Subject: Oil-immersed power transformers for rural substations

We run small outdoor substations that take a 110 kV line down to 10.5 kV. We need 40 oil-immersed power transformers a year: three-phase, 2,000 kVA, 50 Hz, YNd11. Staff must be able to trim the ratio by 5 % either way in 2.5 % steps, by hand with the unit dead, and padlock the setting.

Impedance must be 9.5 to 11.5 %, for parallel running. Full-load losses may reach 25 kW. Cooling may use no auxiliary power, and the top oil may rise 60 K in air of -25 to 40 °C. The unit must survive a 2 s through fault. Impulse and AC test levels are 480 and 200 kV on the lines, 200 and 85 kV on the neutral, and 75 and 35 kV on the low-voltage side.

Station rules ask for 1,000 mm of air between HV phases, 900 mm from HV to earth, and creepage of 25 mm per kV at 126 kV. Each bay allows 3.2 m along the unit, 2.8 m across and 4.7 m high. Our crane lifts 12 t, and the unit is lifted full of oil. Four M24 anchors stand on 1,070 by 1,370 mm. Line and load conductors end in 80 mm flats with four M12 holes 40 mm apart. A line may pull sideways with 625 N.

The oil must stay out of contact with outside air. A leaking cooler must be exchangeable without draining the tank. We want HV phase currents and warnings of gas, pressure, oil level and temperature at one IP44 box, reached from the ground. Our supply is 220 V DC.

The builder is a plate fabricator and coil winder. It cannot machine a metal face more than 800 mm across, and it works in small batches.

## Design

**What the rating fixes**

The line current is 2,000 kVA / (√3 × 110 kV) = 10.5 A. The low-voltage side is in delta, so its windings carry 63.5 A and its terminals 110 A. With 572 LV turns each turn takes 10,500 / 572 = 18.4 V. The HV side then needs 3,460 turns, and √3 × 3,460 / 572 = 10.48 matches 110 / 10.5.

At 10.5 % impedance a through fault draws 9.5 times rated current. That load sizes the clamping frame. Full vacuum during filling sizes the tank.

**Core and coils**

The core has three limbs at 660 mm, stacked in packets of five widths inside a 274 mm circle. Its 52,060 mm² gross, at a fill of 0.95, runs at about 1.7 T. The strips have stepped mitres. Where packets meet, the last sheets have no lap, which gives the joints play but costs a little section there.

The LV coil lies inside, in two layered halves. The HV coil outside it is built of double discs of 86.5 turns. Forty are in circuit on the middle tap, so one double disc is exactly 2.5 %. HV strip of 5 x 0.8 and LV strip of 7.5 x 3 run at 2.6 and 2.8 A/mm².

The gap between the coils is 40 mm, with a barrier in it. It serves the impulse level and sets the impedance: 36,300 ampere-turns across a reduced gap of 40 + (40 + 62) / 3 = 74 mm, in a coil 700 mm high, give about 10.5 %. A narrower gap would lower the impedance.

An end-tap fault is estimated to thrust with up to 112 kN a limb. Two S355 tie plates share it: 56,000 / ((50 - 25) × 12) = 187 MPa across the pin hole. Jack screws press the coils again after drying, with 12 mm of travel.

**Keeping three live heads apart**

Upright bushings are simplest. With heads 248 mm across and 1,000 mm of air they need a pitch of 1,248 mm. Turret holes of 490 mm then make the tank about 3,000 mm long, and the terminal box and rim bring it past 3,300 mm. The bay allows 3,200.

So the turrets stand at 810 mm and the outer two lean out by 16 degrees. All three lean 5 degrees forward. The heads end up 1,046 mm apart at their lower rims. Half a degree of error in two turret welds can take 2 × 15 = 30 mm of that. A lean of 14.5 degrees would give only 1,001 mm to start with.

Each porcelain is 1,160 mm long with 27 sheds. Fourteen sheds at 151 mm, thirteen at 120 and some 590 mm of plain root, less the rounded corners, give about 4,090 mm of creepage.

Nine disc springs hold each bushing together with 49 kN. A 625 N line pull bends the lower joint with 625 × 1.59 m = 1.0 kN m. Its edge begins to unload at 49 kN × 38 mm = 1.9 kN m.

**Cooling that can be unbolted**

Tank walls alone offer about 11 m². At 25 kW that is over 2 kW/m², far too much for still air. A corrugated tank adds surface, but a leak in it means draining everything. Radiators on the ends would break the length limit.

Six radiators therefore hang on the long sides, each with eight panels 520 mm wide. They add 6 × 8 × 2 × 0.52 × 1.3 = 65 m². Each header meets a butterfly valve that is welded to the tank and tapped blind, so a radiator comes off with the tank full.

**Oil that breathes behind a skin**

About 3,050 litres, swinging through 110 K, swell by 3,050 × 0.00075 × 110 = 250 litres. The conservator holds 396. A rubber cell inside it breathes through silica gel, and the oil never meets the air.

Above the cover the conservator would sit among the live heads. At head height its axis must lie at least 1,015 mm behind the tank's middle to keep 900 mm of air. It stands at 1,120 mm, on two cranked legs.

Gas rises from each turret's high point to the relay, whose pipe climbs at 1.5 degrees. The riser is cranked back to keep clear of the middle head.

**A tap changer that lets the cover go**

A changer hung from the cover would need its 18 leads undone at every lift. Here the drum stands on the active part with its leads bolted on, and the head plugs in from above. Five places 30 degrees apart put 42 to 38 double discs in circuit. A sprung plunger holds the place. A lock bolt and a padlock pass over its knob only when it is home.

**A tank for vacuum and a crane**

The walls are 8 mm S355 with two belts of ribs. The worst bay, 864 by 601 mm in an end wall, sees about 0.44 × 0.1 × (601 / 8)² = 250 MPa under full vacuum. S235 would yield. Four lugs would share the weight if all pulled alike. But a stiff tank can hang from two diagonal lugs, at 9,700 × 9.81 / 2 = 48 kN each.

That pull acts 138 mm out from the wall and makes 6.62 kN m. The rim and the upper belt, 523 mm apart, hold it with 12.7 kN each. If the lug's rib ended at the lug's foot, the bare wall below the brace lug inside would have to carry 12.7 × 0.27 = 3.4 kN m. Over its 730 mm bay it yields at 355 × 730 × 8² / 6 = 2.8 kN m. So the rib runs on down to the belt. It bends with 12,700 × 381 / (25 × 80² / 6) = 181 MPa, and the belt with 12,700 × 155 × 575 / 730 / (12 × 60² / 6) = 215 MPa. The lug's eye sees 48,000 / (2 × 30 × 25) = 32 MPa. Its weld, a fillet with a 5 mm throat on each side, sees 48,000 × 58 / (2 × 5 × 134² / 6) = 93 MPa.

The 2,450 mm cover is too large to machine. Its gasket, 8 mm thick, lies beside welded 6 mm stop bars, and 50 M12 bolts close it. Most of the small joints have a machined recess instead.

**How forty a year are made**

Plates are cut, sections sawn, and the turrets and conservator shell rolled. Only the panel halves, 3,840 a year, earn press tools of their own. They are DC01 sheet, 1 mm thick, seam welded in pairs.

Bushing flanges and heads are sand cast in A356 and turned all over, because cutting their hollow shapes from solid would waste most of the metal. The six terminal pads are investment cast, which forms socket, rib and lug in one piece. Porcelain is turned before firing and ground only where it seals or locates. Insulation is mostly wound or routed.

Valves, gas relay, relief valve, gauges, current transformers, air cell, breather and terminal blocks are bought. The box is folded stainless with hooded louvres, a rain lip and a foam seal.

**Order of assembly**

1. Weld and paint the tank, cover, radiators and conservator.
2. Stack the core, lower the nested coils and close the top yoke.
3. Fit the drum and leads, try the ratio, dry, and press the coils again.
4. Lower the active part onto its pins and brace it.
5. Wire the current transformers, fit the cover, plug in the tap head and set the bushings.
6. Hang the radiators; fit the conservator, pipes and box.
7. Wire, fill under vacuum, vent and test.

**Check against the brief**

- Rating, ratio and vector group: met by turns and connection; the ratio is to be tested.
- Taps of ±5 % in 2.5 % steps, by hand and padlocked: met, though the lock bolt must first be undone with a spanner.
- Impedance: about 10.5 %, to be tested.
- Losses: estimated at 21.8 kW, to be tested.
- Top-oil rise: estimated at 50 K without fans or pumps, to be tested.
- Through fault and all test voltages: to be tested.
- Air between phases: met, 1,046 mm as drawn and 1,016 mm if two turrets are each half a degree out; the turret welds need checking for that before the bushings go on.
- Air to earth: missed. There is just over 900 mm at the conduits on the oil pipe, but only while they are tied exactly as drawn. As a tie can slacken, they must move to the side of the pipe away from the heads before release. Their way round the two elbows to relay and gauge, with its ties, bends and free lengths, has still to be worked out, and the model doesn't have it.
- Creepage: met, about 32 mm/kV against 25.
- Bay: met, 2,930 x 2,515 x 4,210 mm in 3,200 x 2,800 x 4,700.
- Mass: met by estimate, 9.7 t with oil for a 12 t crane, to be confirmed by weighing; on upright slings two diagonal lugs can carry it alone.
- Anchors and conductor flats: met; the skids have 28 mm holes on 1,070 x 1,370 mm, and the 80 mm pads four 13.5 mm holes 40 mm apart.
- Line pull: met; the bushing joint stays closed, with room left for the weight of the leaning bushing.
- Oil kept from air: met while the equalising cock is shut; the cell parts the two, and the swing of 250 litres fits in the conservator's 396.
- Cooler exchange: met; a valve at each of its two headers shuts a radiator off.
- Signals at one box within reach, on 220 V DC: met, with the terminals 1,518 mm above the ground and contacts rated for 220 V and 1 A; IP44 is to be tested.
- Machining limit: met; the largest turned face is 700 mm, and 800 is allowed.
- Volume of 40 a year: met; beyond the panels' press tools it needs only casting tools, simple cutting dies and a standard louvre punch.

I accept some weak spots. The gas pipe has no valve, so only the conservator valve isolates the conservator. Four conduits must be untied, and two of them disconnected, before the cover lifts. The cover has no hand hole.

design.py (build123d, millimetres) builds the pieces and their assembly, and ends with product, the parts list, where each made piece names the folder of its shop programs. Its other words: bodies: what moves as one, the first standing still; joins: how the copies of a body hold; joints: a tree, each at 0 in the pose drawn; stops: copies that meet at the end of a range; cables: drawn only; order: each copy with the way it comes from, and how far; show: about six seconds of the product at work; bends: pressed aside as the other moves; yearly: how many are made in a year; spec: the ratings, loads, sizes and flows of such a product; tools: tool points with their payload; harnesses: wires and cables with their ends, holds and runs, cut to length; fills: oil, gas, sand, potting or vacuum in a vessel, not drawn. Part 1 of 8:

FILE: design.py
"""Three-phase oil-immersed power transformer, 2000 kVA, 110/10.5 kV, YNd11, ONAN."""

from itertools import repeat
from math import acos, asin, copysign, cos, degrees, pi, radians, sin, sqrt, tan

from build123d import *


# Rating
KVA, HV_VOLTS, LV_VOLTS, HZ = 2000, 110_000, 10_500, 50

# The chamfer on turned ends, spigots and bores, and that on cut edges which lie open to the hand; small pieces are tumbled instead
LEAD_IN, EDGE_BREAK = 1, 0.5

# Skids
SKID_GAUGE, SKID_L, SKID_GAP = 1070, 1660, 164
SKID_H, SKID_FLANGE, SKID_WALL = 120, 53, 7
SKID_PLATE_L, SKID_PLATE_T, SKID_TIE_Y = 190, 8, 310
ANCHOR_HOLE, ANCHOR_IN = 28, 50

# Tank
TANK_L, TANK_W, WALL = 2290, 880, 8
END_X, SIDE_Y = TANK_L / 2, TANK_W / 2
FLOOR_T, FLOOR_LIP = 12, 15
FLOOR_Z = SKID_H + FLOOR_T
RIM_Z, RIM_W, RIM_T = 1830, 80, 16
WALL_H = RIM_Z - FLOOR_Z
STOP_W, STOP_T, STOP_OUT = 16, 6, 70
COVER_GASKET_W, COVER_GASKET_T = 30, 8
COVER_T = 16
COVER_Z = RIM_Z + STOP_T + COVER_T
BOLT_OUT, BOLTS_ALONG, BOLTS_ACROSS = 45, 18, 9
RIB_W, RIB_T, RIB_X, BELT_Z, UPRIGHT_RIB_T, RIB_SNIPE = 60, 12, 405, (692, 1305), 20, 80
RIB_BELLY, RIB_BELLY_Z, RIB_BLEND = 140, (380, 560, 1620, 1700), 100  # behind the radiators the upright ribs deepen, to bear the relief pressure and full vacuum
GUSSET, GUSSET_TOE, GUSSET_SNIPE = (190, 350), 30, 12
LUG_X, LUG_T, LUG_OUT, LUG_R, LUG_HOLE, LUG_DROP = 570, 25, 138, 52, 44, 150
EARTH_TAB, EARTH_Y, EARTH_Z = (80, 30, 6), 395, 313
PLATE_BRACKET, PLATE_BRACKET_T, PLATE_SCREWS = (172, 136, 30), 5, (136, 112)
RATING_AT, DIAL_AT, DIAL_R, DIAL_H, DIAL_BASE_T = (314, 900), (300, 1608), 75, 84, 3
DIAL_RECESS, DIAL_ARC, DIAL_TICK, DIAL_GLAND_AT = 4, 240, (10, 1.5, 1), (DIAL_R + 10, 58)
WALL_BOSSES, SKID_BOSS_IN, CABLE_STAY_AT, CABLE_STAY_D, CABLE_STAY_L = ((-388, 1718), (176, 410), (372, 400), (190, 957)), 35, (-295, 1034), 14, 120
EARTH_BOSS = (16, 8, 20)  # diameter, thread, height
DRAIN_Y, DRAIN_Z, SAMPLE_AT = 150, 215, (-100, 300)
LINK_W, LINK_T, LINK_END, LINK_OUT = 30, 2, 15, 6  # copper links bond the cover to the tank

# Flat gaskets: 4 thick squeezed to 3, or 5 thick to 4; each lies in a recess or beside a stop, which takes the rest of the load
GASKET_T, GAP, THICK_GASKET_T, RECESS, RECESS_W = 4, 3, 5, 4, 18
NARROW_RECESS_W, GASKET_SPREAD = 12, 3  # where bolts stand close, and the room at a gasket's inner edge
GASKET_FIT = 0.98  # of the spigot that a gasket is stretched over
SPIGOT_L, SPIGOT_PLAY = 10, 0.25  # registers in the ground bores of the porcelains

# Radiators: standard radiator face, flange 150 square with four holes of 18 on 160, headers 88.9
BANK_PITCH, BANK_Z, HEADER_SPAN = 810, 1045, 1300
PANELS, PANEL_PITCH, PANEL_W, PANEL_T, PANEL_OUT = 8, 45, 520, 1, 135
PANEL_SHOULDER, PANEL_SEAM, PANEL_RISE, PANEL_SLOPE = 20, 10, 4.5, 35
PANEL_INSET = PANEL_T * tan(radians(PANEL_SLOPE / 2))
FLUTES, FLUTE_PITCH, FLUTE_L, FLUTE_W = 13, 36, 1140, 5
HEADER_D, HEADER_WALL, HEADER_L, HEADER_CAP_D, HEADER_CAP_T = 88.9, 3.2, 402, 108, 6
DN80_SQUARE, DN80_PCD, DN80_BORE, DN80_T, SEAT_T, VALVE_T = 150, 160, 82, 18, 20, 34
VALVE_FLOOR = 5  # under the blind bolt holes of a radiator valve
HEADER_OUT = SEAT_T + VALVE_T + DN80_T
HEADER_LUG_OUT, PLUG_OUT, TIE_BAR_OUT, TAB_T = 205, 320, 390, 10
TIE_BAR_UP, TIE_BAR_W, TIE_BAR_T, ROD_D = 85, 40, 5, 10
HEADER_PORT, PLUG_BOSS, PLUG_BOSS_UP, ROD_SLIT = (6, 10), (24, 12, 20), 40, 5.3

# Valve levers
LEVER_W, LEVER_T, PEG_D, PEG_OUT, LEVER_PAD = 12, 5, 6, 12, 8
COCK_L, COCK_BALL_Z, COCK_LEVER_Y, COCK_THREAD_L, COCK_BORE = 56, 30, 24, 14, 12

# Turrets
TURRET_PITCH, TURRET_Y, LEAN_OUT, LEAN_FORWARD = 810, -160, 16, 5  # the heads are 1046 apart, and 1016 if two turrets are each half a degree out
TURRET_D, TURRET_WALL, TURRET_H, TURRET_HOLE = 525, 6, 404, 490
TURRET_TOP_D, TURRET_TOP_T, TURRET_BORE, TURRET_SEAT_T = 550, 14, 200, 16
TURRET_RECESS_D, TURRET_LAND_R, BAY_ANGLE, BAY_CORNER = 320, 170, 25, 10  # six bays leave a stop pad at each stud
TURRET_TOP = TURRET_H + TURRET_TOP_T
VENT_R = 241
CT_D, CT_BORE, CT_H, CT_PCD, CT_SHELF_T = 320, 190, 80, 360, 18

# HV bushings, measured from the underside of the flange
HV_FLANGE_D, HV_FLANGE_T, HV_PCD, HV_STUDS = 400, 14, 350, 6
HV_BORE, HV_NECK_D, HV_ROOT_D, HV_COLLAR_Z, HV_COLLAR_T = 124, 164, 196, 122, 16
SLEEVE_BORE, HEAD_THROAT = 114, 60
BUSHING_SEAL_W = 7  # the gaskets inside the porcelains' stop rings
HV_PORCELAIN_L, HV_SHEDS, HV_SHED_PITCH, HV_FIRST_SHED, HV_SHED_D = 1160, 27, 39.5, 76, (336, 304)
SLEEVE_L, TAIL_L, TAIL_D, TAIL_BORE, SHIELD_D, SHIELD_H = 170, 257, 104, 64, 130, 56
SHIELD_Z = -SLEEVE_L - TAIL_L - 2 * GAP
HEAD_Z = HV_COLLAR_Z + HV_PORCELAIN_L + 2 * GAP
HEAD_D, HEAD_H, HEAD_WALL, HEAD_FLOOR, LID_T = 248, 208, 13, 16, 10
LID_GAP = 2  # the lid rides on the tube, which is 1.1 shorter in frost and 1.7 longer under load
LID_Z = HEAD_Z + HEAD_H + LID_GAP
LID_NUT_D, LID_NUT_H, FILLER_PCD, FILLER_COLLAR = 108, 20, 180, (22, 5)
LID_SPIGOT_L, LID_GROOVE, LID_SEAL_DOWN, LID_CHAMFER, SPANNER_HOLE = 22, (214, 6.5), 14, 5.8, (8, 10)
CAP_Z = LID_Z + LID_T + LID_NUT_H + GAP
CAP_D, CAP_H, CAP_STEM_D = 66, 70, 30
TUBE_D, TUBE_BORE, TUBE_PITCH, TUBE_IN_SHIELD, TUBE_IN_CAP = 40, 30, 1.5, 38, 26
TUBE_NOSE_D, TUBE_NOSE_L, TUBE_NECK_D = 37, 14, 38  # plain seats of the O-rings
NOSE_GROOVE, NOSE_SEAL_UP, NOSE_SEAT_L = (33, 3.4), 4.5, 9  # its O-ring, 38 outside, clears the shield's thread
TUBE_L = CAP_Z - SHIELD_Z + TUBE_IN_SHIELD + TUBE_IN_CAP
TUBE_THREADS = (TUBE_IN_SHIELD + SPIGOT_L + 6, 200)  # their lengths at foot and top
DRAW_STUD_D, DRAW_STUD_L, DRAW_THREAD, DRAW_THREAD_L = 29, 70, 20, 28
DRAW_STUD_DOWN, DRAW_PIN_DOWN, DRAW_PIN_D, DRAW_PIN_HOLE = 2, 14, 8, 8.2  # the shoulder below the tube's end, and the pin below the shoulder
TUBE_TOP, CAP_BORE, CAP_HOLE_L = CAP_Z + TUBE_IN_CAP, TUBE_D + 2, TUBE_IN_CAP + DRAW_THREAD_L + 5
TUBE_PIN_Z = TUBE_L - DRAW_STUD_DOWN - DRAW_PIN_DOWN - (DRAW_PIN_HOLE - DRAW_PIN_D) / 2
TUBE_NECK_Z = LID_Z - SHIELD_Z + TUBE_IN_SHIELD
DRAW_SOCKET, STEM_SOCKET, NEUTRAL_SOCKET, PIN_D = (10, 25), (12, 25), (6, 25), 6  # leads of 50, 70 and 16 mm2 are brazed into these sockets
SPRING_DISC, SPRING_DISCS, SPRING_FREE, SPRING_L = (200, 102, 7.5), 9, 122, 102  # in series they press with 49 kN; a joint lifts at 3.5 kN m, three times the line's pull
SPRING_PLATE_D, SPRING_PLATE_T, SPRING_GUIDE, SPRING_OIL_HOLES = 120, 20, (101, 97), (76, 14)
SPRING_Z = HEAD_Z + HEAD_FLOOR
WINDOW_UP, WINDOW_R, WINDOW_T = 88, 120, 4
WINDOW_GASKET_T, WINDOW_GAP = 2, 1.5  # the bezel comes down on the head and squeezes it by a quarter
FLOOR_GROOVE, BUSHING_LITRES = (214, 14, 5), 10.4  # at 20 C the oil stands in the middle of the window, under 2.9 litres of nitrogen
BEZEL, GLASS, WINDOW_OPENING, BEZEL_EDGE, BEZEL_HOLE_L = (110, 56), (86, 34), (78, 26), 5.5, 7
TEST_TAP_Z, TEST_TAP_R, TEST_TAP_SEAT, EYE_PCD, BLEED_R = 66, 79, 44, 330, 128
TEST_TAP_GROOVE = (34.4, 26, 2.3)  # outside, inside, depth
CONDENSER_R = 56
FLANGE_SPIN, WINDOW_SPIN, LID_SPIN = (-45, 5, -18), (-50, 70, -22), (10, 90, 0)
PAD_W, PAD_T, PAD_HOLE, PAD_PITCH, PAD_EDGE = 80, 12, 13.5, 40, 20  # standard bar end 80
HV_SOCKET, LV_SOCKET, PAD_H, PAD_SHOULDER, PAD_INSET, PAD_RIB_W = (52, 60), (40, 44), 96, 15, 2, 18
SOCKET_ROOF, PINCH_W, PINCH_GAP, PINCH_OUT, PINCH_KERF = 8, 30, 6, 16, 3

# LV and neutral bushings: standard 630 A tank hole of 90 with six M10 studs on 140
SMALL_HOLE, SMALL_PCD, SMALL_STUDS, STEM_D = 90, 140, 6, 20
SMALL_BORE, SMALL_TAIL_D, SMALL_ROOT_D, COLLAR_D, COLLAR_H = 32, 86, 92, 116, 18
FIRED_PLAY, PILOT_PLAY = 3, 1  # round the unground neck and collar, and in the unground bore
KEYWAY_W, KEYWAY_R, KEYWAY_L = 12, 24, 14  # in the porcelain's foot
STEM_BELOW, STEM_COLLAR_D, STEM_COLLAR_T, LV_STEM_ABOVE, NEUTRAL_STEM_ABOVE = 30, 58, 8, 48, 82
PILOT_FLATS, COLLAR_OIL_HOLES = 24, (29, 4)
STEM_CUSHION_T, COLLAR_CUSHION_T, COLLAR_CUSHION_GAP = 1, 2, 1.5
CLAMP_RING_D, CLAMP_RING_T, SMALL_CAP_D, SMALL_CAP_H = 170, 12, 64, 26
CLAMP_HEEL = GAP + COLLAR_H + COLLAR_CUSHION_GAP
CAP_RECESS, CAP_CHAMBER_H, STEM_GROOVE, STEM_SEAL_Z = (58, 2.5), 10, (25, 4), 18
CAP_VENT, CAP_VENT_Z, CAP_VENT_R, CAP_VENT_SEAT = 6, 7, 31, 14
VENT_DRILL, VENT_THREAD_L = 5, 13  # behind the vent screws of the pockets on the cover
LV_X, LV_Y, LV_PITCH, LV_H, LV_TAIL = 375, 320, 215, 260, 100  # 120 of air or more round each terminal, and 510 of creepage
LV_SHEDS, NEUTRAL_SHEDS = ((160,), 76, 36, 5), ((190, 170), 76, 38, 9)  # diameters, height of the first, pitch, count
NEUTRAL_AT, NEUTRAL_LEAN, NEUTRAL_H, NEUTRAL_TAIL = (-930, 330), 14, 415, 190
SOCKET_D, SOCKET_WALL, SOCKET_H, SMALL_SEAT_D, SMALL_SEAT_T, SOCKET_VENT_R = 168, 5, 45, 180, 12, 73

# Fittings on the cover
COVER_EYES, COVER_EYE_T = ((343, -170), (735, 195), (1090, 60)), 14
TAPPED_SEAT_T = 20
RELIEF_AT, RELIEF_NECK, RELIEF_NECK_H = (1028, 300), (114.3, 6), 53
RELIEF_D, RELIEF_T, RELIEF_PCD, RELIEF_BORE, RELIEF_LIFT = 200, 14, 170, 80, 15
RELIEF_SKIRT, RELIEF_HOOD, RELIEF_SWITCH, RELIEF_FLAG = (160, 80), (128, 121), (105, 104), (40, 160)  # diameter or reach, and height
RELIEF_DISC_D, RELIEF_DISC_T, RELIEF_STEM_D, RELIEF_OUTLET, RELIEF_VENT_AT = 96, 8, 10, (80, 48), (98, 10)
POCKET_AT, POCKET_D, POCKET_H, POCKET_L, POCKET_BORE, POCKET_THREAD_L = (915, 195), 26, 30, 130, 16, 24
FEEDTHROUGH_AT, FEEDTHROUGH_TURN, FEEDTHROUGH_THREAD, FEEDTHROUGH_L, FEEDTHROUGH_GROOVE = (490, 50), 10, 36, 30, (76, 44)
FEEDTHROUGH_D, FEEDTHROUGH_H, FEEDTHROUGH_ROOM, FEEDTHROUGH_CAP, FEEDTHROUGH_GLAND_AT = 90, 50, (80, 18), (10, 8), (65, 30)
FEEDTHROUGH_STUD, FEEDTHROUGH_STUD_R = (4, 8), 12

# Core: five packets, each as (width, half the stack up to it)
CORE_STEPS = ((260, 42.5), (240, 65), (210, 87), (170, 107), (120, 120))
CORE_W, CORE_HALF = CORE_STEPS[0][0], CORE_STEPS[-1][1]
CORE_SHEET, CORE_LAP = 0.27, 10
LIMB_PITCH, WINDOW_H = 660, 900
FOOT, FOOT_PIN_Y, FOOT_PIN_D, FOOT_HOLE, FOOT_RECESS = (100, 600, 30), 260, 30, 38, (60, 12)
YOKE_PAD_T, YOKE_PAD_W, YOKE_PAD_PLAY = 10, 40, 6
YOKE_SPAN = WINDOW_H + CORE_W
CORE_Z = FLOOR_Z + FOOT[2] + YOKE_PAD_T + (YOKE_SPAN + CORE_W) / 2

# Clamping frame
CLAMP_L, CLAMP_H, CLAMP_FLANGE, CLAMP_WALL, CLAMP_GAUGE = 1800, 250, 80, 10, 44
LINER_T, TIE_W, TIE_T, TIE_END, TIE_PIN_D = 2, 50, 12, 45, 25
CLAMP_Y = CORE_HALF + LINER_T + TIE_T
CLAMP_SPAN = YOKE_SPAN + CORE_W + 2 * YOKE_PAD_T - CLAMP_H
CLAMP_TOP = CORE_Z + (CLAMP_SPAN + CLAMP_H) / 2
GAUGE_Y = CLAMP_Y + CLAMP_GAUGE
YOKE_IN = (CLAMP_SPAN - YOKE_SPAN) / 2  # from the middle of a clamp to that of its yoke
YOKE_BOLT_SPAN, YOKE_BOLT_L, SLING_HOLE, SLING_HOLE_OUT = 1700, 360, 40, 60
DOUBLER = (80, CLAMP_H - 2 * CLAMP_WALL - 1, 20)
DOUBLER_X = (CLAMP_L - DOUBLER[0]) / 2
YOKE_BAND_X, YOKE_BAND_W, YOKE_BAND_T = 235, 40, 3  # each band draws the clamps together with 30 kN, as does each bolt
JACK_X, JACK_L, JACK_PAD_T, JACK_DIMPLE, JACK_SEAT_D, BLOCK_H = 130, 70, 12, 3, 21, 25
JACK_THREAD, JACK_NUT_H = 20, 10
JACK_BAR, COIL_PAD = (1630, 60, 20), (2 * JACK_X + 70, 70)
BRACE, BRACE_LUG_W, BRACE_PLAY, BRACE_SLOT, SHIM_T = (80, 856, 12), 50, 5, (26, 18), 6
BRACE_BOLT_Y = SIDE_Y - WALL - BRACE_LUG_W / 2
STRAP_X, STRAP_Y, STRAP_W, STRAP_T, STRAP_END, STRAP_TUCK = 160, 97, 30, 0.5, 18, 70

# Coils, as radii from the inside out
CORE_TUBE, LV_INNER, LV_OUTER, BARRIER, HV_TUBE, HV_COIL, WRAP = (141, 144), (150, 167), (173, 190), (200, 203), (213, 218), (230, 292), (308, 311)
WEDGE_D, COIL_PLAY = 16, 1  # the core cylinder clears the limb by 4 and is wedged; the HV coil clears the LV coil by 1
DISC_H, DISC_DUCT, TAP_GAP, MAIN_DISCS, STAR_DISCS, CROSSOVER = 12.5, 4, 15, 38, 4, (3, 12)  # double discs of the HV winding, above and below the tap gap
DISC_PITCH = DISC_H + DISC_DUCT
MAIN_UP = STAR_DISCS * DISC_PITCH - DISC_DUCT + TAP_GAP
COIL_H = MAIN_UP + MAIN_DISCS * DISC_PITCH - DISC_DUCT
LV_RISE = 40  # levels the LV turns with the HV turns of the middle tap; a through fault on an end tap then thrusts with up to 112 kN a limb
LV_COIL_H = COIL_H - LV_RISE
MAT_T, MAT_STRIPS, MAT_STRIP_W, MAT_SHORT = 1, 16, 12, 20
COLUMNS, SPACER_W = 12, 30  # between two columns of key spacers a through fault bends the HV strip with under 50 MPa
KEY_STRIP_W, KEY_STRIP_FLARE, KEY_STRIP_STEP, SPACER_HORN, SPACER_PLAY = 10, 20, 224, 9, 0.3
COIL_SETTLE = 12  # the room to press a coil down; its paper and board shrink by 8 as they dry
END_RING_H, STATIC_RING_H, PRESS_RING_T, OIL_GROOVE, OIL_NOTCH = 55, 15, 40, (30, 14), (62, 16)
ANGLE_RING_T, ANGLE_RING_SKIRT, ANGLE_RING_PLAY, STATIC_RING_R = 3, 21, 2, 6
BAND_W, BAND_T, BANDS_UP = 40, 1, (240, 620)
STACK_H = COIL_H + 2 * END_RING_H
STACK_Z = CORE_Z - STACK_H / 2
CYLINDER_H = STACK_H - COIL_SETTLE
PHASE_BARRIER_T, BARRIER_REACH, BARRIER_TENON = 8, 300, 18
LV_TURNS, LV_STRIP, DISC_TURNS, HV_STRIP = 572, (7.5, 3), 86.5, (5, 0.8)  # 40 double discs, 3460 turns, are in circuit on the middle tap
STAR_END_Z = STACK_Z + END_RING_H + DISC_H / 2
LINE_END_Z, TAP_GAP_Z = STAR_END_Z + COIL_H - DISC_H, STACK_Z + END_RING_H + MAIN_UP - TAP_GAP / 2

# Lead supports
CLEAT_W, CLEAT_T, CLEAT_BOLTS, TAP_CLEAT_W = 80, 20, 40, 140
JACK_BAR_Z = CLAMP_TOP - CLAMP_H + CLAMP_WALL
CLEAT_Z = JACK_BAR_Z + JACK_BAR[2]
LINE_CLEATS_X, LINE_Y, LINE_ARM = (-640, 310, 640), WRAP[1] + 24, 210  # the arm puts 235 of creepage between a line lead and the clamp
DELTA_BAR, DELTA_Y, LAP_DIAMETERS, STEM_LEADS_X = (1660, 5, 20), (236, 272, 308), 8, (385, 655, 660)  # on edge, with 31 between the phases
KEEPER_SPAN, KEEPER_W, KEEPER_NECK_Y, KEEPER_BOLT_Y = 1440, 30, 200, 330
BAR_EDGE_R, BAR_GROOVE, BAR_NOTCH = 2, (5.2, 9.9), (KEEPER_W + 0.6, 3)
BAR_TOP, KEEPER_UP = CLEAT_Z + CLEAT_T - BAR_GROOVE[1] + DELTA_BAR[2], 2 * (CLEAT_T - BAR_GROOVE[1]) + DELTA_BAR[2]
LINE_LEAD_D, TAP_LEAD_D, COIL_LEAD_D, STEM_LEAD_D = 30, 8, 10.5, 13.5  # over the paper
LINE_LEAD_SLANT, LINE_PORT, LINE_NOTCH = 45, 76, 40  # a line lead leaves its disc aslant, so that its bend keeps clear of the wall
COIL_LEAD_X, COIL_LEAD_SLOT = 205, (34, 16)  # the LV leads bend over in their slots, and pass 20 from the jack pad and 80 above the static ring
LEAD_LANES, BUNDLE_Y, BUNDLE_PITCH, BUNDLE_EDGE = (328, 344), 386, 14, 16  # tap and star leads run along the coils, then up in one flat bundle, 42 from the wall
GUIDES_Z, GUIDE_LAP, COMB_SPAN, COMB_Y, COMB_EDGE = (700, 1050), 25, 330, (310, 370), 20

# Off-circuit tap changer, measured from the underside of its head. The drum stands on the active part and ends under the cover;
# the head plugs into it from above, and takes up 4 either way of the tank's error, across and in height
TAP_AT, TAP_HOLE, TAP_PCD, TAP_BOLT_HOLE, TAP_HEAD_D, TAP_HEAD_T = (-340, 110), 134, 220, 18, 260, 16
TAP_DIAL_D, TAP_DIAL_Z, TAP_SPIGOT_L, TAP_RECESS, TAP_LEAD_IN, TAP_VENT_AT = 180, 40, 60, (44, 30), 4, (64.5, -14)
TAP_STEP, TAP_PLACES, INDEX_R, INDEX_LIFT, TAP_STOP_R, TAP_STOP_D = 30, 5, 70, 10, 50, 8
TAP_SWING = TAP_STEP * (TAP_PLACES - 1) / 2
TAP_HANDLE_L, TAP_HANDLE_W, TAP_HANDLE_T, TAP_HUB_D = 170, 30, 20, 44
LOCK_CHEEK, LOCK_SPAN, LOCK_UP, LOCK_HOLES, LOCK_THREAD, PADLOCK_HOLE, LOCK_TURNS = (TAP_HANDLE_W, 52, 8), 34, 40.5, 13, 8, 8.5, 9
SPINDLE_D, SPINDLE_SEALS, TAP_SHAFT_D, TENON_D, TENON_L = 20, (-15, 15), 40, 28, 20
COUPLING_PLAY, COUPLING_OFFSET, FORK_W, SHAFT_COLLAR = 5, 3, PIN_D + 0.2, (32, 10)
SEAL_GROOVE, TAP_TICK, TAP_TICK_R, TAP_HOLE_L = (15, 4), (16, 2, 0.5), 54, 15
DRUM_D, DRUM_BORE, DRUM_TOP, DRUM_SEAT, DRUM_SEAT_L = 130, 120, -42, 122, 24
DRUM_END = CLAMP_TOP + CLEAT_T - COVER_Z - TAPPED_SEAT_T
BOARD_X, BOARD_RECESS, BOARD_BOLT_X, BOARD_COUNTERBORE = (-152, 80), 10, 470, 26
JOURNAL_END = DRUM_END - CLEAT_T - 0.5 - SHAFT_COLLAR[1]
DECKS, CONTACT_R, BRIDGE_T, BRIDGE_SPRING_L = (-114, -162, -210), 52, 8, 14  # the top studs are 47 from the head
BRIDGE_WIRE, BRIDGE_COILS, BRIDGE_SPRING_FREE = 1, 8, 22  # 30 N on each bridge
BRIDGE_PIN_R, BRIDGE_PIN, BRIDGE_FLOAT = 10, (3, 30), 1
BRIDGE_SLOT, CONTACT_L, CONTACT_THREAD, CONTACT_BODY = (24.2, BRIDGE_T + 0.2), 25, 6, (11, 14)
TAP_LUG_T, TAP_LUG_TURN, TAP_LUG_KNEE = 1.5, 55, (31, 60)

# Conservator and its legs
CONS_Y, CONS_Z, CONS_D, CONS_WALL, CONS_L = 1120, 3668, 610, 5, 1400
CONS_FLANGE_D, CONS_FLANGE_T, CONS_COVER_T, CONS_END_T, CONS_PCD, CONS_BOLTS = 700, 16, 10, 8, 665, 18
CONS_RECESS_D, CONS_LAND_D = 640, 686
CONS_FACE = CONS_L / 2 + CONS_FLANGE_T + CONS_COVER_T
CONS_EYE_X, CONS_VENT_X, CONS_SUMP_X, BOSS_D, BOSS_THREAD, BOSS_H = 450, -595, -650, 36, 20, 25
NECK_L, NECK_TOP, NECK_FLANGE_D, NECK_PCD = 60, 4022, 160, 130
CELL_COLLAR_D, FILL_UP, EQUALISER_AT, EQUALISER_UP, EQUALISER_D = 112, 215, (45, -250), 60, 12
GAUGE_DROP, GAUGE_HOLE, GAUGE_PCD, GAUGE_TILT = 212, 92, 128, 15
GAUGE_FLANGE_D, GAUGE_FLANGE_T, GAUGE_R, GAUGE_H, GAUGE_GLAND_AT = 150, 8, 69, 141, (62, 104)
CHART, CHART_UP, CHART_NECK = (440, 145, 3), 12, (-80, -150)
FLOAT_IN, FLOAT_ARM, FLOAT_ANGLE, FLOAT_RANGE = 34, 540, 21, (-24, 36)
LEG_X, LEG_W, LEG_DEPTH, LEG_T, KNEE_Z, LEG_SLANT = 375, 74, 320, 6, 2745, 9
LEG_EYE_Y, LEG_EYE_Z = 995, 2990
LEG_FOOT_Z, LEG_FOOT, LEG_FOOT_BOLTS, CHEEK_T = 1900, (160, 430, 14), (70, 380), 8
BRACKET_TOP = LEG_FOOT_Z - LEG_FOOT[2] - TAPPED_SEAT_T
LEG_SHIFT = (KNEE_Z - LEG_FOOT_Z) * tan(radians(LEG_SLANT))
LEG_FLANGE_UP = CONS_Z - KNEE_Z - sqrt((CONS_D / 2) ** 2 - (LEG_DEPTH / 2 - LEG_T) ** 2)
LEG_FLANGE_DOWN = KNEE_Z - LEG_FOOT_Z - LEG_T / 2 * sin(radians(LEG_SLANT))

# Oil pipe DN50: square flanges with four holes of 14 on 125
DN50_D, DN50_WALL, DN50_SQUARE, DN50_PCD, DN50_BORE, DN50_T, ELBOW_R = 60.3, 3.6, 125, 125, 53, 14, 51
STUB_AT, STUB_L, RUN_X, RUN_Z, RUN_SLOPE = (35, 390), 123, 122, 3010, 1.5
RISER_AT, CRANK_UP, CRANK_BEND = (-90, 570), (130, 350), 120  # the riser is cranked back, to keep 900 of air to the middle HV head
BLANK_RECESS = 11
RISER_Z = COVER_Z + STUB_L + 2 * DN50_T + VALVE_T
RUN_MITRE = (90 - RUN_SLOPE) / 2
RUN_L = (CONS_Y - RISER_AT[1]) / cos(radians(RUN_SLOPE))
RELAY_S, RELAY_L, RUN_VALVE_S = ELBOW_R + DN50_T, 185, 414
RELAY_GLASS, RELAY_GLASS_UP, RELAY_GLAND_AT = (50, 116), 30, (-82, 104, RELAY_L / 2 - 10)
RELAY_CHAMBER, RELAY_FLOATS, RELAY_FRAME_W, RELAY_VANE_Z = (88, -45, 70), (48, -27), 44, -26
RELAY_HEAD, RELAY_HEAD_UP, RELAY_LID_T, RELAY_ROOM, RELAY_LID_SCREWS = (124, 112, 78), 76, 8, (96, 84, 54), (106, 94)

# Gas and air pipes DN25 and DN20: PN6 flanges 100 across with four holes of 11 on 75
DN25_D, DN25_WALL, DN20_D, DN20_WALL, PIPE_BEND = 33.7, 3.2, 26.9, 2.6, 68
DN25_FLANGE_D, DN25_PCD, DN25_BORE, DN25_T = 100, 75, 22, 14
DN25_RECESS_D, DN25_LAND_D = 50, 60
GAS_JOINT_Z, GAS_Z, GAS_KNEE_X = 2410, 2605, 300
GAS_PORT_D, GAS_SET_IN = 27, 9
BRANCH_X, BRANCH_SLOPE, BRANCH_JOINT_S, BRANCH_KNEE_S, BRANCH_SET_IN = 220, 6, 195, 330, 24
AIR_X, AIR_Y = DN25_D / 2 - LEG_X - LEG_W / 2, 1520
AIR_TOP_Z, AIR_KNEE_Z, AIR_JOINT_Z, AIR_STAY_Z, AIR_STAY_Y, AIR_STAY_T = 4190, 3790, 3045, 2285, 1160, 12
BREATHER_Z, BREATHER_D, BREATHER_NECK_L, BREATHER_LID_T, BREATHER_ROD_PCD = 1450, 150, 70, 15, 136
GEL_GLASS, OIL_CUP = (124, 210), (80, 50)  # diameter and height
GEL_Z = -BREATHER_NECK_L - BREATHER_LID_T - GEL_GLASS[1]

# Terminal box: x across it, y up, z out from its back
BOX_AT, BOX_W, BOX_H, BOX_D, BOX_T = (1210, -155, 1518), 300, 390, 135, 1.5
ROOF_D, ROOF_RIDGE, ROOF_RISE, ROOF_EAVE, ROOF_LAP = 172, 108, 30, 11, 5
LOUVRE, LOUVRES, LOUVRE_PITCH, LOUVRE_UP = (76, 14, 6), 5, 27, 26
SCREEN = (92, 138, 0.5)  # behind the louvres
DOOR_W, DOOR_H, DOOR_D, DOOR_LAP = 260, 354, 12, 20
DOOR_FACE = BOX_D + 2 + DOOR_D
FRONT_T, LIP_H, LIP_R, DOOR_SEAL_W, DOOR_SEAL_T = 2.5, 8.5, 12, 10, 6  # the lip sinks a third into the seal
FRONT_Z, DOORWAY = BOX_D - FRONT_T, (DOOR_W - 2 * DOOR_LAP, DOOR_H - 2 * DOOR_LAP)
DOOR_RELIEF, LATCH_HOLE = 2 * BOX_T + 0.5, 22.3
HINGE_OUT, HINGE_UP, HINGE_SPAN, DOOR_SWING, LATCH_AT = 13, 8, 220, 120, (-90, 10)
HINGE_PIN_L, HINGE_PLAY, CAM_L, CAM_T = 15, 0.5, 27, 3
BOX_STRAP, BOX_BOLTS, UPRIGHT, UPRIGHT_SPAN = (372, 30, 4), (344, 330), (380, 30, 3), 380
PANEL, PANEL_SCREWS, PANEL_UP = (200, 290, 2), (170, 260), 12
RAIL_L, RAIL_SCREWS, POLES, POLE_PITCH, TERMINAL_W, TERMINAL_H, ENTRY_UP, ENTRY = 180, 150, 4, 6.2, 48, 47, 20, (5, 10)
PANEL_TIES_Y, PANEL_TIE_SPAN = 100, 12
GLANDS, GLAND_HOLE = ((-25, 36), (-48, 84), (-70, 36), (-92, 84), (-115, 36)), 25.3  # standard gland hole M25
STATION_ENTRY, BOX_STUD_AT, DOOR_STUD_AT, LUG_PALM_T = (30, 70), (115, 60), (95, -40), 1.5
GLAND_L, GLAND_THREAD_L, CONDUIT_SOCKET_L, CABLE_SEAL_D = 30, 10, 14, 10  # a gland grips the conduit in its socket
STRIP_PITCH, STRIP_W, STRIP_H, STRIP_ENTRY_UP, STRIP_BACK = 8, 16, 20, 12, 8  # the screw terminals in relay and feedthrough
CONDUIT_D, CONDUIT_ROOT_D, CONDUIT_Y, CONDUIT_PITCH = 18, 17.5, 180, 19
CONDUIT_TIE, CONDUIT_TIE_Z, CONDUIT_STAY, CONDUIT_STAY_Z = (4.8, 1.3), 1250, (50, 5), 1238
TIE_HOLE, TIE_SLOT, STAY_HOLE, STAY_HOLE_IN, STAY_TURN = 8, (8, 4), 6, 22, 40
SADDLE_W, SADDLE_T, SADDLE_FOOT, TIE_BRIDGE, BRIDGE_WAYS, LEAD_RAIL = 20, 3, 20, (106, 48), 4, (250, 28)  # span and height
WALL_BRIDGE_Z, COVER_BRIDGES_X, COVER_BRIDGE_Y, LEG_BRIDGE_AT = 1515, (955, 670, 400), 150, (395, 3000)
RAIL_TIES, TURRET_RAIL_UP, COVER_RAILS, CT_PAIR_D = 220, 140, (510, 185), 6
BUNDLE_HALF = ((len(GLANDS) - 1) * CONDUIT_PITCH + CONDUIT_D) / 2
DRIP_LOOP_Y, DRIP_LOOP_Z = -70, 1040
RISER_CONDUITS, CONDUITS_APART, CABLE_TIE, CABLE_TIES_Z = 18, 28, (4.6, 0.3), (2480, 2720)  # the first two are angles round the pipe
RUN_TIE_X, RUN_CONDUITS = 65, 38

# Hexagon bolts and nuts by thread: across flats, head height, nut height, pitch
HEX = {4: (7, 2.8, 3.2, 0.7), 6: (10, 4, 5.2, 1), 8: (13, 5.3, 6.8, 1.25), 10: (16, 6.4, 8.4, 1.5), 12: (18, 7.5, 10.8, 1.75), 16: (24, 10, 14.8, 2), 20: (30, 12.5, 18, 2.5)}
PAN_HEAD = {4: (8, 3.1), 5: (9.5, 3.7)}
FLANGE_NUT = (16, 34.5, 2.4)  # thread and height, diameter and thickness of the flange
EARTH_WASHER = (11, 6.4, 0.7)  # outside, bore, thickness
WELD_COLLAR = {8: (10, 3.5), 10: (12.5, 4), 16: (19.5, 6)}  # diameter and height round the foot of a drawn-arc stud, ISO 13918
STUD_RELIEF = {8: (11, 4), 10: (14, 5), 16: (23, 7)}  # the counterbore that clears it
WIDE_WASHER = (30, 2.5)  # outside, thickness

X, Y, Z = Vector(1, 0, 0), Vector(0, 1, 0), Vector(0, 0, 1)
ON_BASE = (Align.CENTER, Align.CENTER, Align.MIN)
SIDES, PHASES = (-1, 1), (-1, 0, 1)


# Patterns


def row(count, pitch):
    """Evenly spaced values about zero."""
    return [(k - (count - 1) / 2) * pitch for k in range(count)]


def polar(radius, angle):
    return radius * cos(radians(angle)), radius * sin(radians(angle))


def bolt_circle(pcd, count=4, start=45):
    return [polar(pcd / 2, start + 360 * k / count) for k in range(count)]


def corners(length, width):
    return [(x, y) for x in row(2, length) for y in row(2, width)]


def drilled(diameter, points):
    return [(x, y, diameter) for x, y in points]


COVER_BOLT_X = row(BOLTS_ALONG, (TANK_L + 2 * BOLT_OUT) / (BOLTS_ALONG - 1))
COVER_BOLT_Y = row(BOLTS_ACROSS, (TANK_W + 2 * BOLT_OUT) / (BOLTS_ACROSS - 1))[1:-1]
COVER_BOLTS = [(x, s * (SIDE_Y + BOLT_OUT)) for s in SIDES for x in COVER_BOLT_X] + [(s * (END_X + BOLT_OUT), y) for s in SIDES for y in COVER_BOLT_Y]
LINK_BOLTS = [(x, SIDE_Y + BOLT_OUT) for x in (COVER_BOLT_X[1], COVER_BOLT_X[-2])]
DN80_BOLTS, DN50_BOLTS, DN25_BOLTS = bolt_circle(DN80_PCD), bolt_circle(DN50_PCD), bolt_circle(DN25_PCD)
HV_BOLTS, HV_EYES, CT_BOLTS = bolt_circle(HV_PCD, HV_STUDS, 30), bolt_circle(EYE_PCD, 3, -60), bolt_circle(CT_PCD, 3, 60)
FILLERS, SPANNER_HOLES = bolt_circle(FILLER_PCD, 3, 0), bolt_circle((LID_NUT_D + CAP_D) / 2, 2, 0)
BEZEL_SCREWS = corners(BEZEL[1] - 2 * BEZEL_EDGE, BEZEL[0] - BEZEL[1]) + [(0, y) for y in row(2, BEZEL[0] - 2 * BEZEL_EDGE)]
SMALL_BOLTS, TAP_BOLTS = bolt_circle(SMALL_PCD, SMALL_STUDS, 30), bolt_circle(TAP_PCD)
RELIEF_BOLTS, NECK_BOLTS, GAUGE_BOLTS = bolt_circle(RELIEF_PCD), bolt_circle(NECK_PCD), bolt_circle(GAUGE_PCD)
END_COVER_BOLTS = bolt_circle(CONS_PCD, CONS_BOLTS, 10)
TIE_PINS = [(k * LIMB_PITCH, 0) for k in PHASES]
YOKE_BOLTS = [(x, YOKE_IN) for x in row(2, YOKE_BOLT_SPAN)]
WEDGES = corners(CORE_STEPS[3][0] + WEDGE_D, 2 * CORE_STEPS[2][1] + WEDGE_D)
JACKS_X = [k * LIMB_PITCH + s * JACK_X for k in PHASES for s in SIDES]
WINDOWS_X = row(2, LIMB_PITCH)
CLEATS_X = WINDOWS_X + row(2, KEEPER_SPAN)
CLEAT_FIXINGS, KEEPER_FIXINGS = [(x, GAUGE_Y) for x in row(2, CLEAT_BOLTS)], [(0, KEEPER_BOLT_Y)]
BOARD_FIXINGS = [(x - TAP_AT[0], y - TAP_AT[1]) for x, y in ((-BOARD_BOLT_X, GAUGE_Y), (CLEAT_BOLTS / 2 - LINE_CLEATS_X[1], -GAUGE_Y))]
TAP_LEADS_Z = [TAP_GAP_Z + s * ((TAP_GAP + DISC_H) / 2 + k * DISC_PITCH) for k in range((TAP_PLACES + 1) // 2) for s in (1, -1)]  # by turns above and below the gap
BUNDLE_X = row(len(PHASES) * len(TAP_LEADS_Z) + 1, -BUNDLE_PITCH)
OIL_GROOVE_ANGLES = [(k + 0.5) * 360 / MAT_STRIPS for k in range(MAT_STRIPS)]
LV_LEADS = [polar(LV_INNER[0] + 5, OIL_GROOVE_ANGLES[1]), polar(LV_OUTER[1] - 10, OIL_GROOVE_ANGLES[MAT_STRIPS // 2 - 2])]
LV_LEAD_SLOTS = [(x + copysign((COIL_LEAD_SLOT[0] - COIL_LEAD_SLOT[1]) / 2, x), y) for x, y in LV_LEADS]
GROUPS_X = row(len(GLANDS), -(POLES + 1) * POLE_PITCH)  # each cable has four terminals and an earth terminal
PIPE_CONDUITS = [Vector(polar((DN50_D + CONDUIT_D) / 2, a)) for a in row(2, CONDUITS_APART)]
HEADER_PORTS = [PANEL_OUT - HEADER_OUT + k * PANEL_PITCH for k in range(PANELS)]
INDEX_HOLES, TICK_ANGLES = [polar(INDEX_R, 90 + a) for a in row(TAP_PLACES, TAP_STEP)], [270 + a for a in row(TAP_PLACES, TAP_STEP)]
CONTACT_ANGLES = [90 + a for a in row(TAP_PLACES + 1, TAP_STEP)]
CONS_PORTS = ((90, 0, HEADER_D), (90, CONS_VENT_X, BOSS_D), (-90, CONS_SUMP_X, BOSS_D), (-90, RUN_X, DN50_D), (*EQUALISER_AT, BOSS_D))  # angle, place along the shell, diameter


# Frames of the modules


def frame(origin, z=Z, x=X):
    """A place with its z axis along z, and its x axis as near to x as may be."""
    z = Vector(z).normalized()
    return Location(Plane(origin, x - z * x.dot(z), z))


def point(place, *at):
    return (place * Pos(*at)).position if at else place.position


def way(place, direction=Z):
    return point(place, *direction) - place.position


def radial(angle, radius, z):
    """A place on a cylinder, looking outward, with its y axis up."""
    return Rot(0, 0, angle) * frame((radius, 0, z), X, Y)


HALF_TURN, FLIP = Rot(0, 0, 180), Rot(180, 0, 0)
LEANS = [Pos(k * TURRET_PITCH, TURRET_Y, COVER_Z) * Rot(LEAN_FORWARD, 0, 0) * Rot(0, k * LEAN_OUT, 0) for k in PHASES]
TURRETS = [frame(p.position, way(p), Z) for p in LEANS]  # x points uphill, to the gas vent
OUTER_LEAN = way(LEANS[0]).get_angle(Z)
VENTS = [point(p, VENT_R, 0, TURRET_TOP) for p in TURRETS]
BRANCH = Pos(BRANCH_X, VENTS[1].Y, GAS_Z) * Rot(BRANCH_SLOPE - 90, 0, 0)
BRANCH_L = (RISER_AT[1] - VENTS[1].Y) / cos(radians(BRANCH_SLOPE))
GAS_PORTS = [FLIP, frame((BRANCH_X, 0, 0), way(BRANCH))]
BRANCH_KNEE, BRANCH_END = Vector(0, 0, BRANCH_KNEE_S), Vector(RISER_AT[0] - BRANCH_X, 0, BRANCH_L)
RISER = Pos(*STUB_AT, RISER_Z)
RISER_PORT = RISER.inverse() * BRANCH * frame(BRANCH_END, BRANCH_KNEE - BRANCH_END)
RUN = Pos(RUN_X, RISER_AT[1], RUN_Z) * Rot(RUN_SLOPE - 90, 0, 0)  # z up the relay pipe, y down
NEUTRAL = Pos(*NEUTRAL_AT, COVER_Z) * Rot(-NEUTRAL_LEAN, 0, 0)
TAP = Pos(*TAP_AT, COVER_Z + TAPPED_SEAT_T)
CONS = frame((0, CONS_Y, CONS_Z), X, Y)
AIR_PORT = frame((AIR_X, AIR_Y - CONS_Y, EQUALISER_UP), X, Y)  # about the middle of the conservator
BOX = frame(BOX_AT, X, Y)
SEAT_VENT, RELIEF_VENT, TAP_VENT = radial(180, SMALL_SEAT_D / 2 - 1, SMALL_SEAT_T / 2), radial(180, *RELIEF_VENT_AT), Pos(*polar(*TAP_VENT_AT), TAP_DIAL_Z)  # each on its own piece
FEEDTHROUGH_GLAND, RELAY_GLAND, GAUGE_GLAND = radial(0, *FEEDTHROUGH_GLAND_AT), frame(RELAY_GLAND_AT, -X, Z), radial(-90, *GAUGE_GLAND_AT)  # each on its own piece, as are the next

RELIEF_GLAND, DIAL_GLAND = radial(0, *RELIEF_SWITCH), radial(-90, *DIAL_GLAND_AT)
FEEDTHROUGH_STRIP, RELAY_STRIP = FEEDTHROUGH_GLAND * Pos(0, 0, -FEEDTHROUGH_GLAND_AT[0] - STRIP_BACK), RELAY_GLAND * Pos(0, 0, RELAY_GLAND_AT[0] - STRIP_BACK)
RELAY_LID = frame((0, RELAY_HEAD_UP + RELAY_HEAD[2] - RELAY_LID_T, RELAY_L / 2), Y)


# Forms that many pieces share


def pierce(holes):
    """Round holes (x, y, diameter) in the sketch at hand."""
    for diameter in {h[2] for h in holes}:
        with Locations(*[h[:2] for h in holes if h[2] == diameter]):
            Circle(diameter / 2, mode=Mode.SUBTRACT)


def boss(places, diameter, length, mode=Mode.ADD):
    """A cylinder along +z of each place, on the part at hand."""
    with Locations(*places):
        Cylinder(diameter / 2, length, align=ON_BASE, mode=mode)


def bore(places, diameter, length):
    boss(places, diameter, length, Mode.SUBTRACT)


def vent_hole(place, length):
    """A drilling, spot-faced and tapped for a vent screw at this place of the part at hand."""
    bore([place], CAP_VENT_SEAT, CAP_VENT)
    bore([place * FLIP], CAP_VENT, VENT_THREAD_L)
    bore([place * FLIP], VENT_DRILL, length)


def conduit_entry(place, length=0):
    """A gland's socket for a conduit at this place of the part at hand, and the cable's way on for this length."""
    bore([place * FLIP], CONDUIT_D, CONDUIT_SOCKET_L)
    if length:
        bore([place * FLIP], CABLE_SEAL_D, length)


def terminal_strip(place, poles):
    """Screw terminals on the part at hand: their entries look along z of the place, and their screws along y."""
    with Locations(place * Pos(0, STRIP_H / 2 - STRIP_ENTRY_UP, -STRIP_W / 2)):
        Box(poles * STRIP_PITCH, STRIP_H, STRIP_W)
    bore([place * Pos(x, 0, -ENTRY[1]) for x in row(poles, STRIP_PITCH)], *ENTRY)
    bore([place * frame((x, STRIP_H - STRIP_ENTRY_UP, -STRIP_W / 2), -Y) for x in row(poles, STRIP_PITCH)], 4, 3)


def block(x, y, z, mode=Mode.ADD):
    """A box between the limits x, y and z, on the part at hand."""
    with Locations((sum(x) / 2, sum(y) / 2, sum(z) / 2)):
        Box(x[1] - x[0], y[1] - y[0], z[1] - z[0], mode=mode)


def outline(points):
    """A sketch through points (x, y) or (x, y, corner radius)."""
    if sum(a[0] * b[1] - a[1] * b[0] for a, b in zip(points, [*points[1:], points[0]])) < 0:
        points = points[::-1]
    with BuildSketch() as sketch:
        Polygon(*[p[:2] for p in points], align=None)
        for radius in sorted({p[2] for p in points if len(p) > 2}):
            spots = [Vector(p[:2]) for p in points if p[2:] == (radius,)]
            fillet([v for v in sketch.vertices() if any((Vector(v) - s).length < 0.001 for s in spots)], radius)
    return sketch.sketch


def fold_section(points, thickness, radius):
    """The section of a sheet whose middle runs through points, with this inside radius at each bend."""
    points = [Vector(p) for p in points]
    normals = [Z.cross(b - a).normalized() for a, b in zip(points, points[1:])]
    faces = {-1: [], 1: []}
    for p, before, after in zip(points, [normals[0], *normals], [*normals, normals[-1]]):
        turn = before.cross(after).Z
        for s in SIDES:
            q = p + (before + after) * (s * thickness / 2 / (1 + before.dot(after)))
            faces[s].append((q.X, q.Y, radius + thickness * (s * turn < 0)) if abs(turn) > 1e-6 else (q.X, q.Y))
    return outline(faces[-1] + faces[1][::-1])


def plate(points, thickness, holes=()):
    with BuildPart() as part:
        with BuildSketch():
            add(outline(points))
            pierce(holes)
        extrude(amount=thickness)
    return part.part


def slab(length, width, thickness, holes=(), corner=0, window=None):
    """A rectangular plate about its middle, from z = 0 up."""
    with BuildPart() as part:
        with BuildSketch() as sketch:
            Rectangle(length, width)
            if corner:
                fillet(sketch.vertices(), corner)
            if window:
                RectangleRounded(*window, mode=Mode.SUBTRACT)
            pierce(holes)
        extrude(amount=thickness)
    return part.part


def ring(outside, inside, height, holes=()):
    """A disc, ring, rod or tube, from z = 0 up."""
    with BuildPart() as part:
        with BuildSketch():
            Circle(outside / 2)
            pierce([(0, 0, inside), *holes] if inside else holes)
        extrude(amount=height)
    return part.part


def recessed_ring(outside, inside, height, recess, depth=GAP, land=None, holes=()):
    """A flange with a recess for its gasket; its mate comes down on the land round the recess, and the rim beyond that is relieved."""
    with BuildPart() as part:
        add(ring(outside, inside, height, holes))
        bore([(0, 0, height - depth)], recess, depth)
        if land:
            with Locations((0, 0, height - depth)):
                add(ring(outside, land, depth), mode=Mode.SUBTRACT)
    return part.part


def rims(part, diameter):
    """The part's round edges of this diameter."""
    return part.edges().filter_by(GeomType.CIRCLE).filter_by(lambda edge: round(2 * edge.radius, 3) == diameter)


def dressed(blank, plane=Plane.XY):
    """A plate or a sawn bar with its outline's edges broken, on the two faces that lie as the plane does."""
    with BuildPart() as part:
        add(blank)
        widest = part.faces().filter_by(plane).group_by(lambda face: round(face.outer_wire().length))[-1]
        chamfer([edge for face in widest for edge in face.outer_wire().edges()], EDGE_BREAK)
    return part.part


def turned(profile):
    """A profile of (radius, z) revolved about z."""
    with BuildPart() as part:
        with BuildSketch(Plane.XZ):
            add(outline(profile))
        revolve(axis=Axis.Z)
    return part.part


def weld_boss(diameter, thread, height):
    r = diameter / 2
    return turned([(thread / 2, 0), (r, 0), (r, height - LEAD_IN), (r - LEAD_IN, height), (thread / 2, height)])


def pipe(diameter, wall, length, mitre=0):
    """A tube up from z = 0; its lower end is cut at the mitre, longest at +x."""
    with BuildPart() as part:
        below = diameter if mitre else 0
        with BuildSketch(Plane.XY.offset(-below)):
            Circle(diameter / 2)
            Circle(diameter / 2 - wall, mode=Mode.SUBTRACT)
        extrude(amount=length + below)
        if mitre:
            split(bisect_by=Plane.XY.rotated((0, mitre, 0)))
    return part.part


def bent_pipe(points, diameter, wall, radius=PIPE_BEND):
    with BuildPart() as part:
        with BuildLine() as path:
            FilletPolyline(*points, radius=radius)
        with BuildSketch(Plane(points[0], z_dir=Vector(points[1]) - Vector(points[0]))):
            Circle(diameter / 2)
            Circle(diameter / 2 - wall, mode=Mode.SUBTRACT)
        sweep(path=path.wire())
    return part.part


def channel(length, height, flange, wall):
    """A channel along x with its back on z = 0."""
    with BuildPart() as part:
        with BuildSketch(Plane.YZ):
            Rectangle(height, flange, align=(Align.CENTER, Align.MIN))
            with Locations((0, wall)):
                Rectangle(height - 2 * wall, flange, align=(Align.CENTER, Align.MIN), mode=Mode.SUBTRACT)
        extrude(amount=length / 2, both=True)
    return part.part


def eye(width, height, hole, thickness, saddle=0):
    """A round-topped lug with its hole at y = height; saddle is the diameter of a pipe at the origin that it sits on."""
    with BuildPart() as part:
        with BuildSketch():
            Rectangle(width, height, align=(Align.CENTER, Align.MIN))
            with Locations((0, height)):
                Circle(width / 2)
            pierce([(0, height, hole)] + [(0, 0, saddle)] * bool(saddle))
        extrude(amount=thickness)
    return part.part


def saddle_path(span, height):
    """The middle of a strip that is bent to stand off a plate on two feet."""
    half = [(span / 2, height - SADDLE_T / 2), (span / 2, SADDLE_T / 2), (span / 2 + SADDLE_FOOT, SADDLE_T / 2)]
    return [(-x, z) for x, z in half[::-1]] + half


def saddle(span, height):
    with BuildPart() as part:
        with BuildSketch(Plane.XZ):
            add(fold_section(saddle_path(span, height), SADDLE_T, SADDLE_T))
        extrude(amount=SADDLE_W / 2, both=True)
    return part.part


def hexagon(flats, z, height):
    """A hexagon on the part at hand."""
    with Locations((0, 0, z)):
        add(plate([polar(flats / sqrt(3), 60 * k) for k in range(6)], height))


def dog(inner, outer, z, start, arc):
    """A sector of a ring between two heights, which limits a turn."""
    with BuildPart() as part:
        with BuildSketch(Plane.XZ.rotated((0, 0, start))):
            with Locations(((inner + outer) / 2, sum(z) / 2)):
                Rectangle(outer - inner, z[1] - z[0])
        revolve(axis=Axis.Z, revolution_arc=arc)
    return part.part


# Standard parts


def make_bolt(thread, length):
    with BuildPart() as part:
        hexagon(HEX[thread][0], 0, HEX[thread][1])
        boss([(0, 0, -length)], thread, length)
    return part.part


def make_washer_bolt(thread, length):
    """With a captive wide washer, which stands on z = 0."""
    with BuildPart() as part:
        with Locations((0, 0, WIDE_WASHER[1])):
            add(make_bolt(thread, length))
        boss([(0, 0, 0)], *WIDE_WASHER)
    return part.part


def make_nut(thread, flats=None, height=None):
    with BuildPart() as part:
        with BuildSketch():
            RegularPolygon((flats or HEX[thread][0]) / sqrt(3), 6)
            Circle(thread / 2, mode=Mode.SUBTRACT)
        extrude(amount=height or HEX[thread][2])
    return part.part


def make_flange_nut(thread, diameter, thickness):
    with BuildPart() as part:
        add(make_nut(thread, height=thread))
        add(ring(diameter, thread, thickness))
    return part.part


def make_washer(outside, inside, thickness):
    return ring(outside, inside, thickness)


def make_pan_screw(thread, length):
    r, h = PAN_HEAD[thread][0] / 2, PAN_HEAD[thread][1]
    return turned([(0, -length), (thread / 2, -length), (thread / 2, 0), (r, 0), (r, h / 2), (0.6 * r, h), (0, h)])


def make_pin(diameter, length):
    """A grooved pin, or a tip-ignition weld stud on sheet."""
    return ring(diameter, 0, length)


def make_weld_stud(thread, length):
    """With the collar that the drawn arc leaves."""
    with BuildPart() as part:
        boss([(0, 0, 0)], thread, length)
        boss([(0, 0, 0)], *WELD_COLLAR[thread])
    return part.part


def make_spring_pin(diameter, length):
    """As it sits in its hole, with the slit shut."""
    return ring(diameter, 0.6 * diameter, length)


def make_o_ring(inside, cord):
    with BuildPart() as part:
        Torus((inside + cord) / 2, cord / 2)
    return part.part


def make_eye_bolt():
    with BuildPart() as part:
        boss([(0, 0, -HV_FLANGE_T + 1)], 10, HV_FLANGE_T - 1)
        boss([(0, 0, 0)], 25, 8)
        with Locations(frame((0, 0, 25), X, -Z)):
            Torus(17.5, 5)
    return part.part


# Skids and tank


def make_skid_channel():
    return dressed(channel(SKID_L, SKID_H, SKID_FLANGE, SKID_WALL), Plane.YZ)


def make_skid_top_plate():
    return slab(SKID_GAP, SKID_PLATE_L, SKID_PLATE_T)


def make_skid_foot_plate():
    return slab(SKID_GAP, SKID_PLATE_L, SKID_PLATE_T, [(0, ANCHOR_IN, ANCHOR_HOLE)])


def make_skid_tie():
    web = (SKID_GAUGE - SKID_GAP) / 2 - SKID_WALL
    toe, high, low = web + SKID_WALL - SKID_FLANGE - 1, SKID_H / 2, SKID_H / 2 - SKID_WALL - 1
    half = [(toe, -high), (toe, -low), (web, -low), (web, low), (toe, low), (toe, high)]
    return dressed(plate(half + [(-x, -y) for x, y in half], SKID_PLATE_T))


def make_tank_floor():
    return dressed(slab(TANK_L + 2 * FLOOR_LIP, TANK_W + 2 * FLOOR_LIP, FLOOR_T))


def tank_wall(length, holes=()):
    """Holes are given by their height above the ground."""
    return slab(length, WALL_H, WALL, [(u, z - FLOOR_Z - WALL_H / 2, d) for u, z, d in holes])
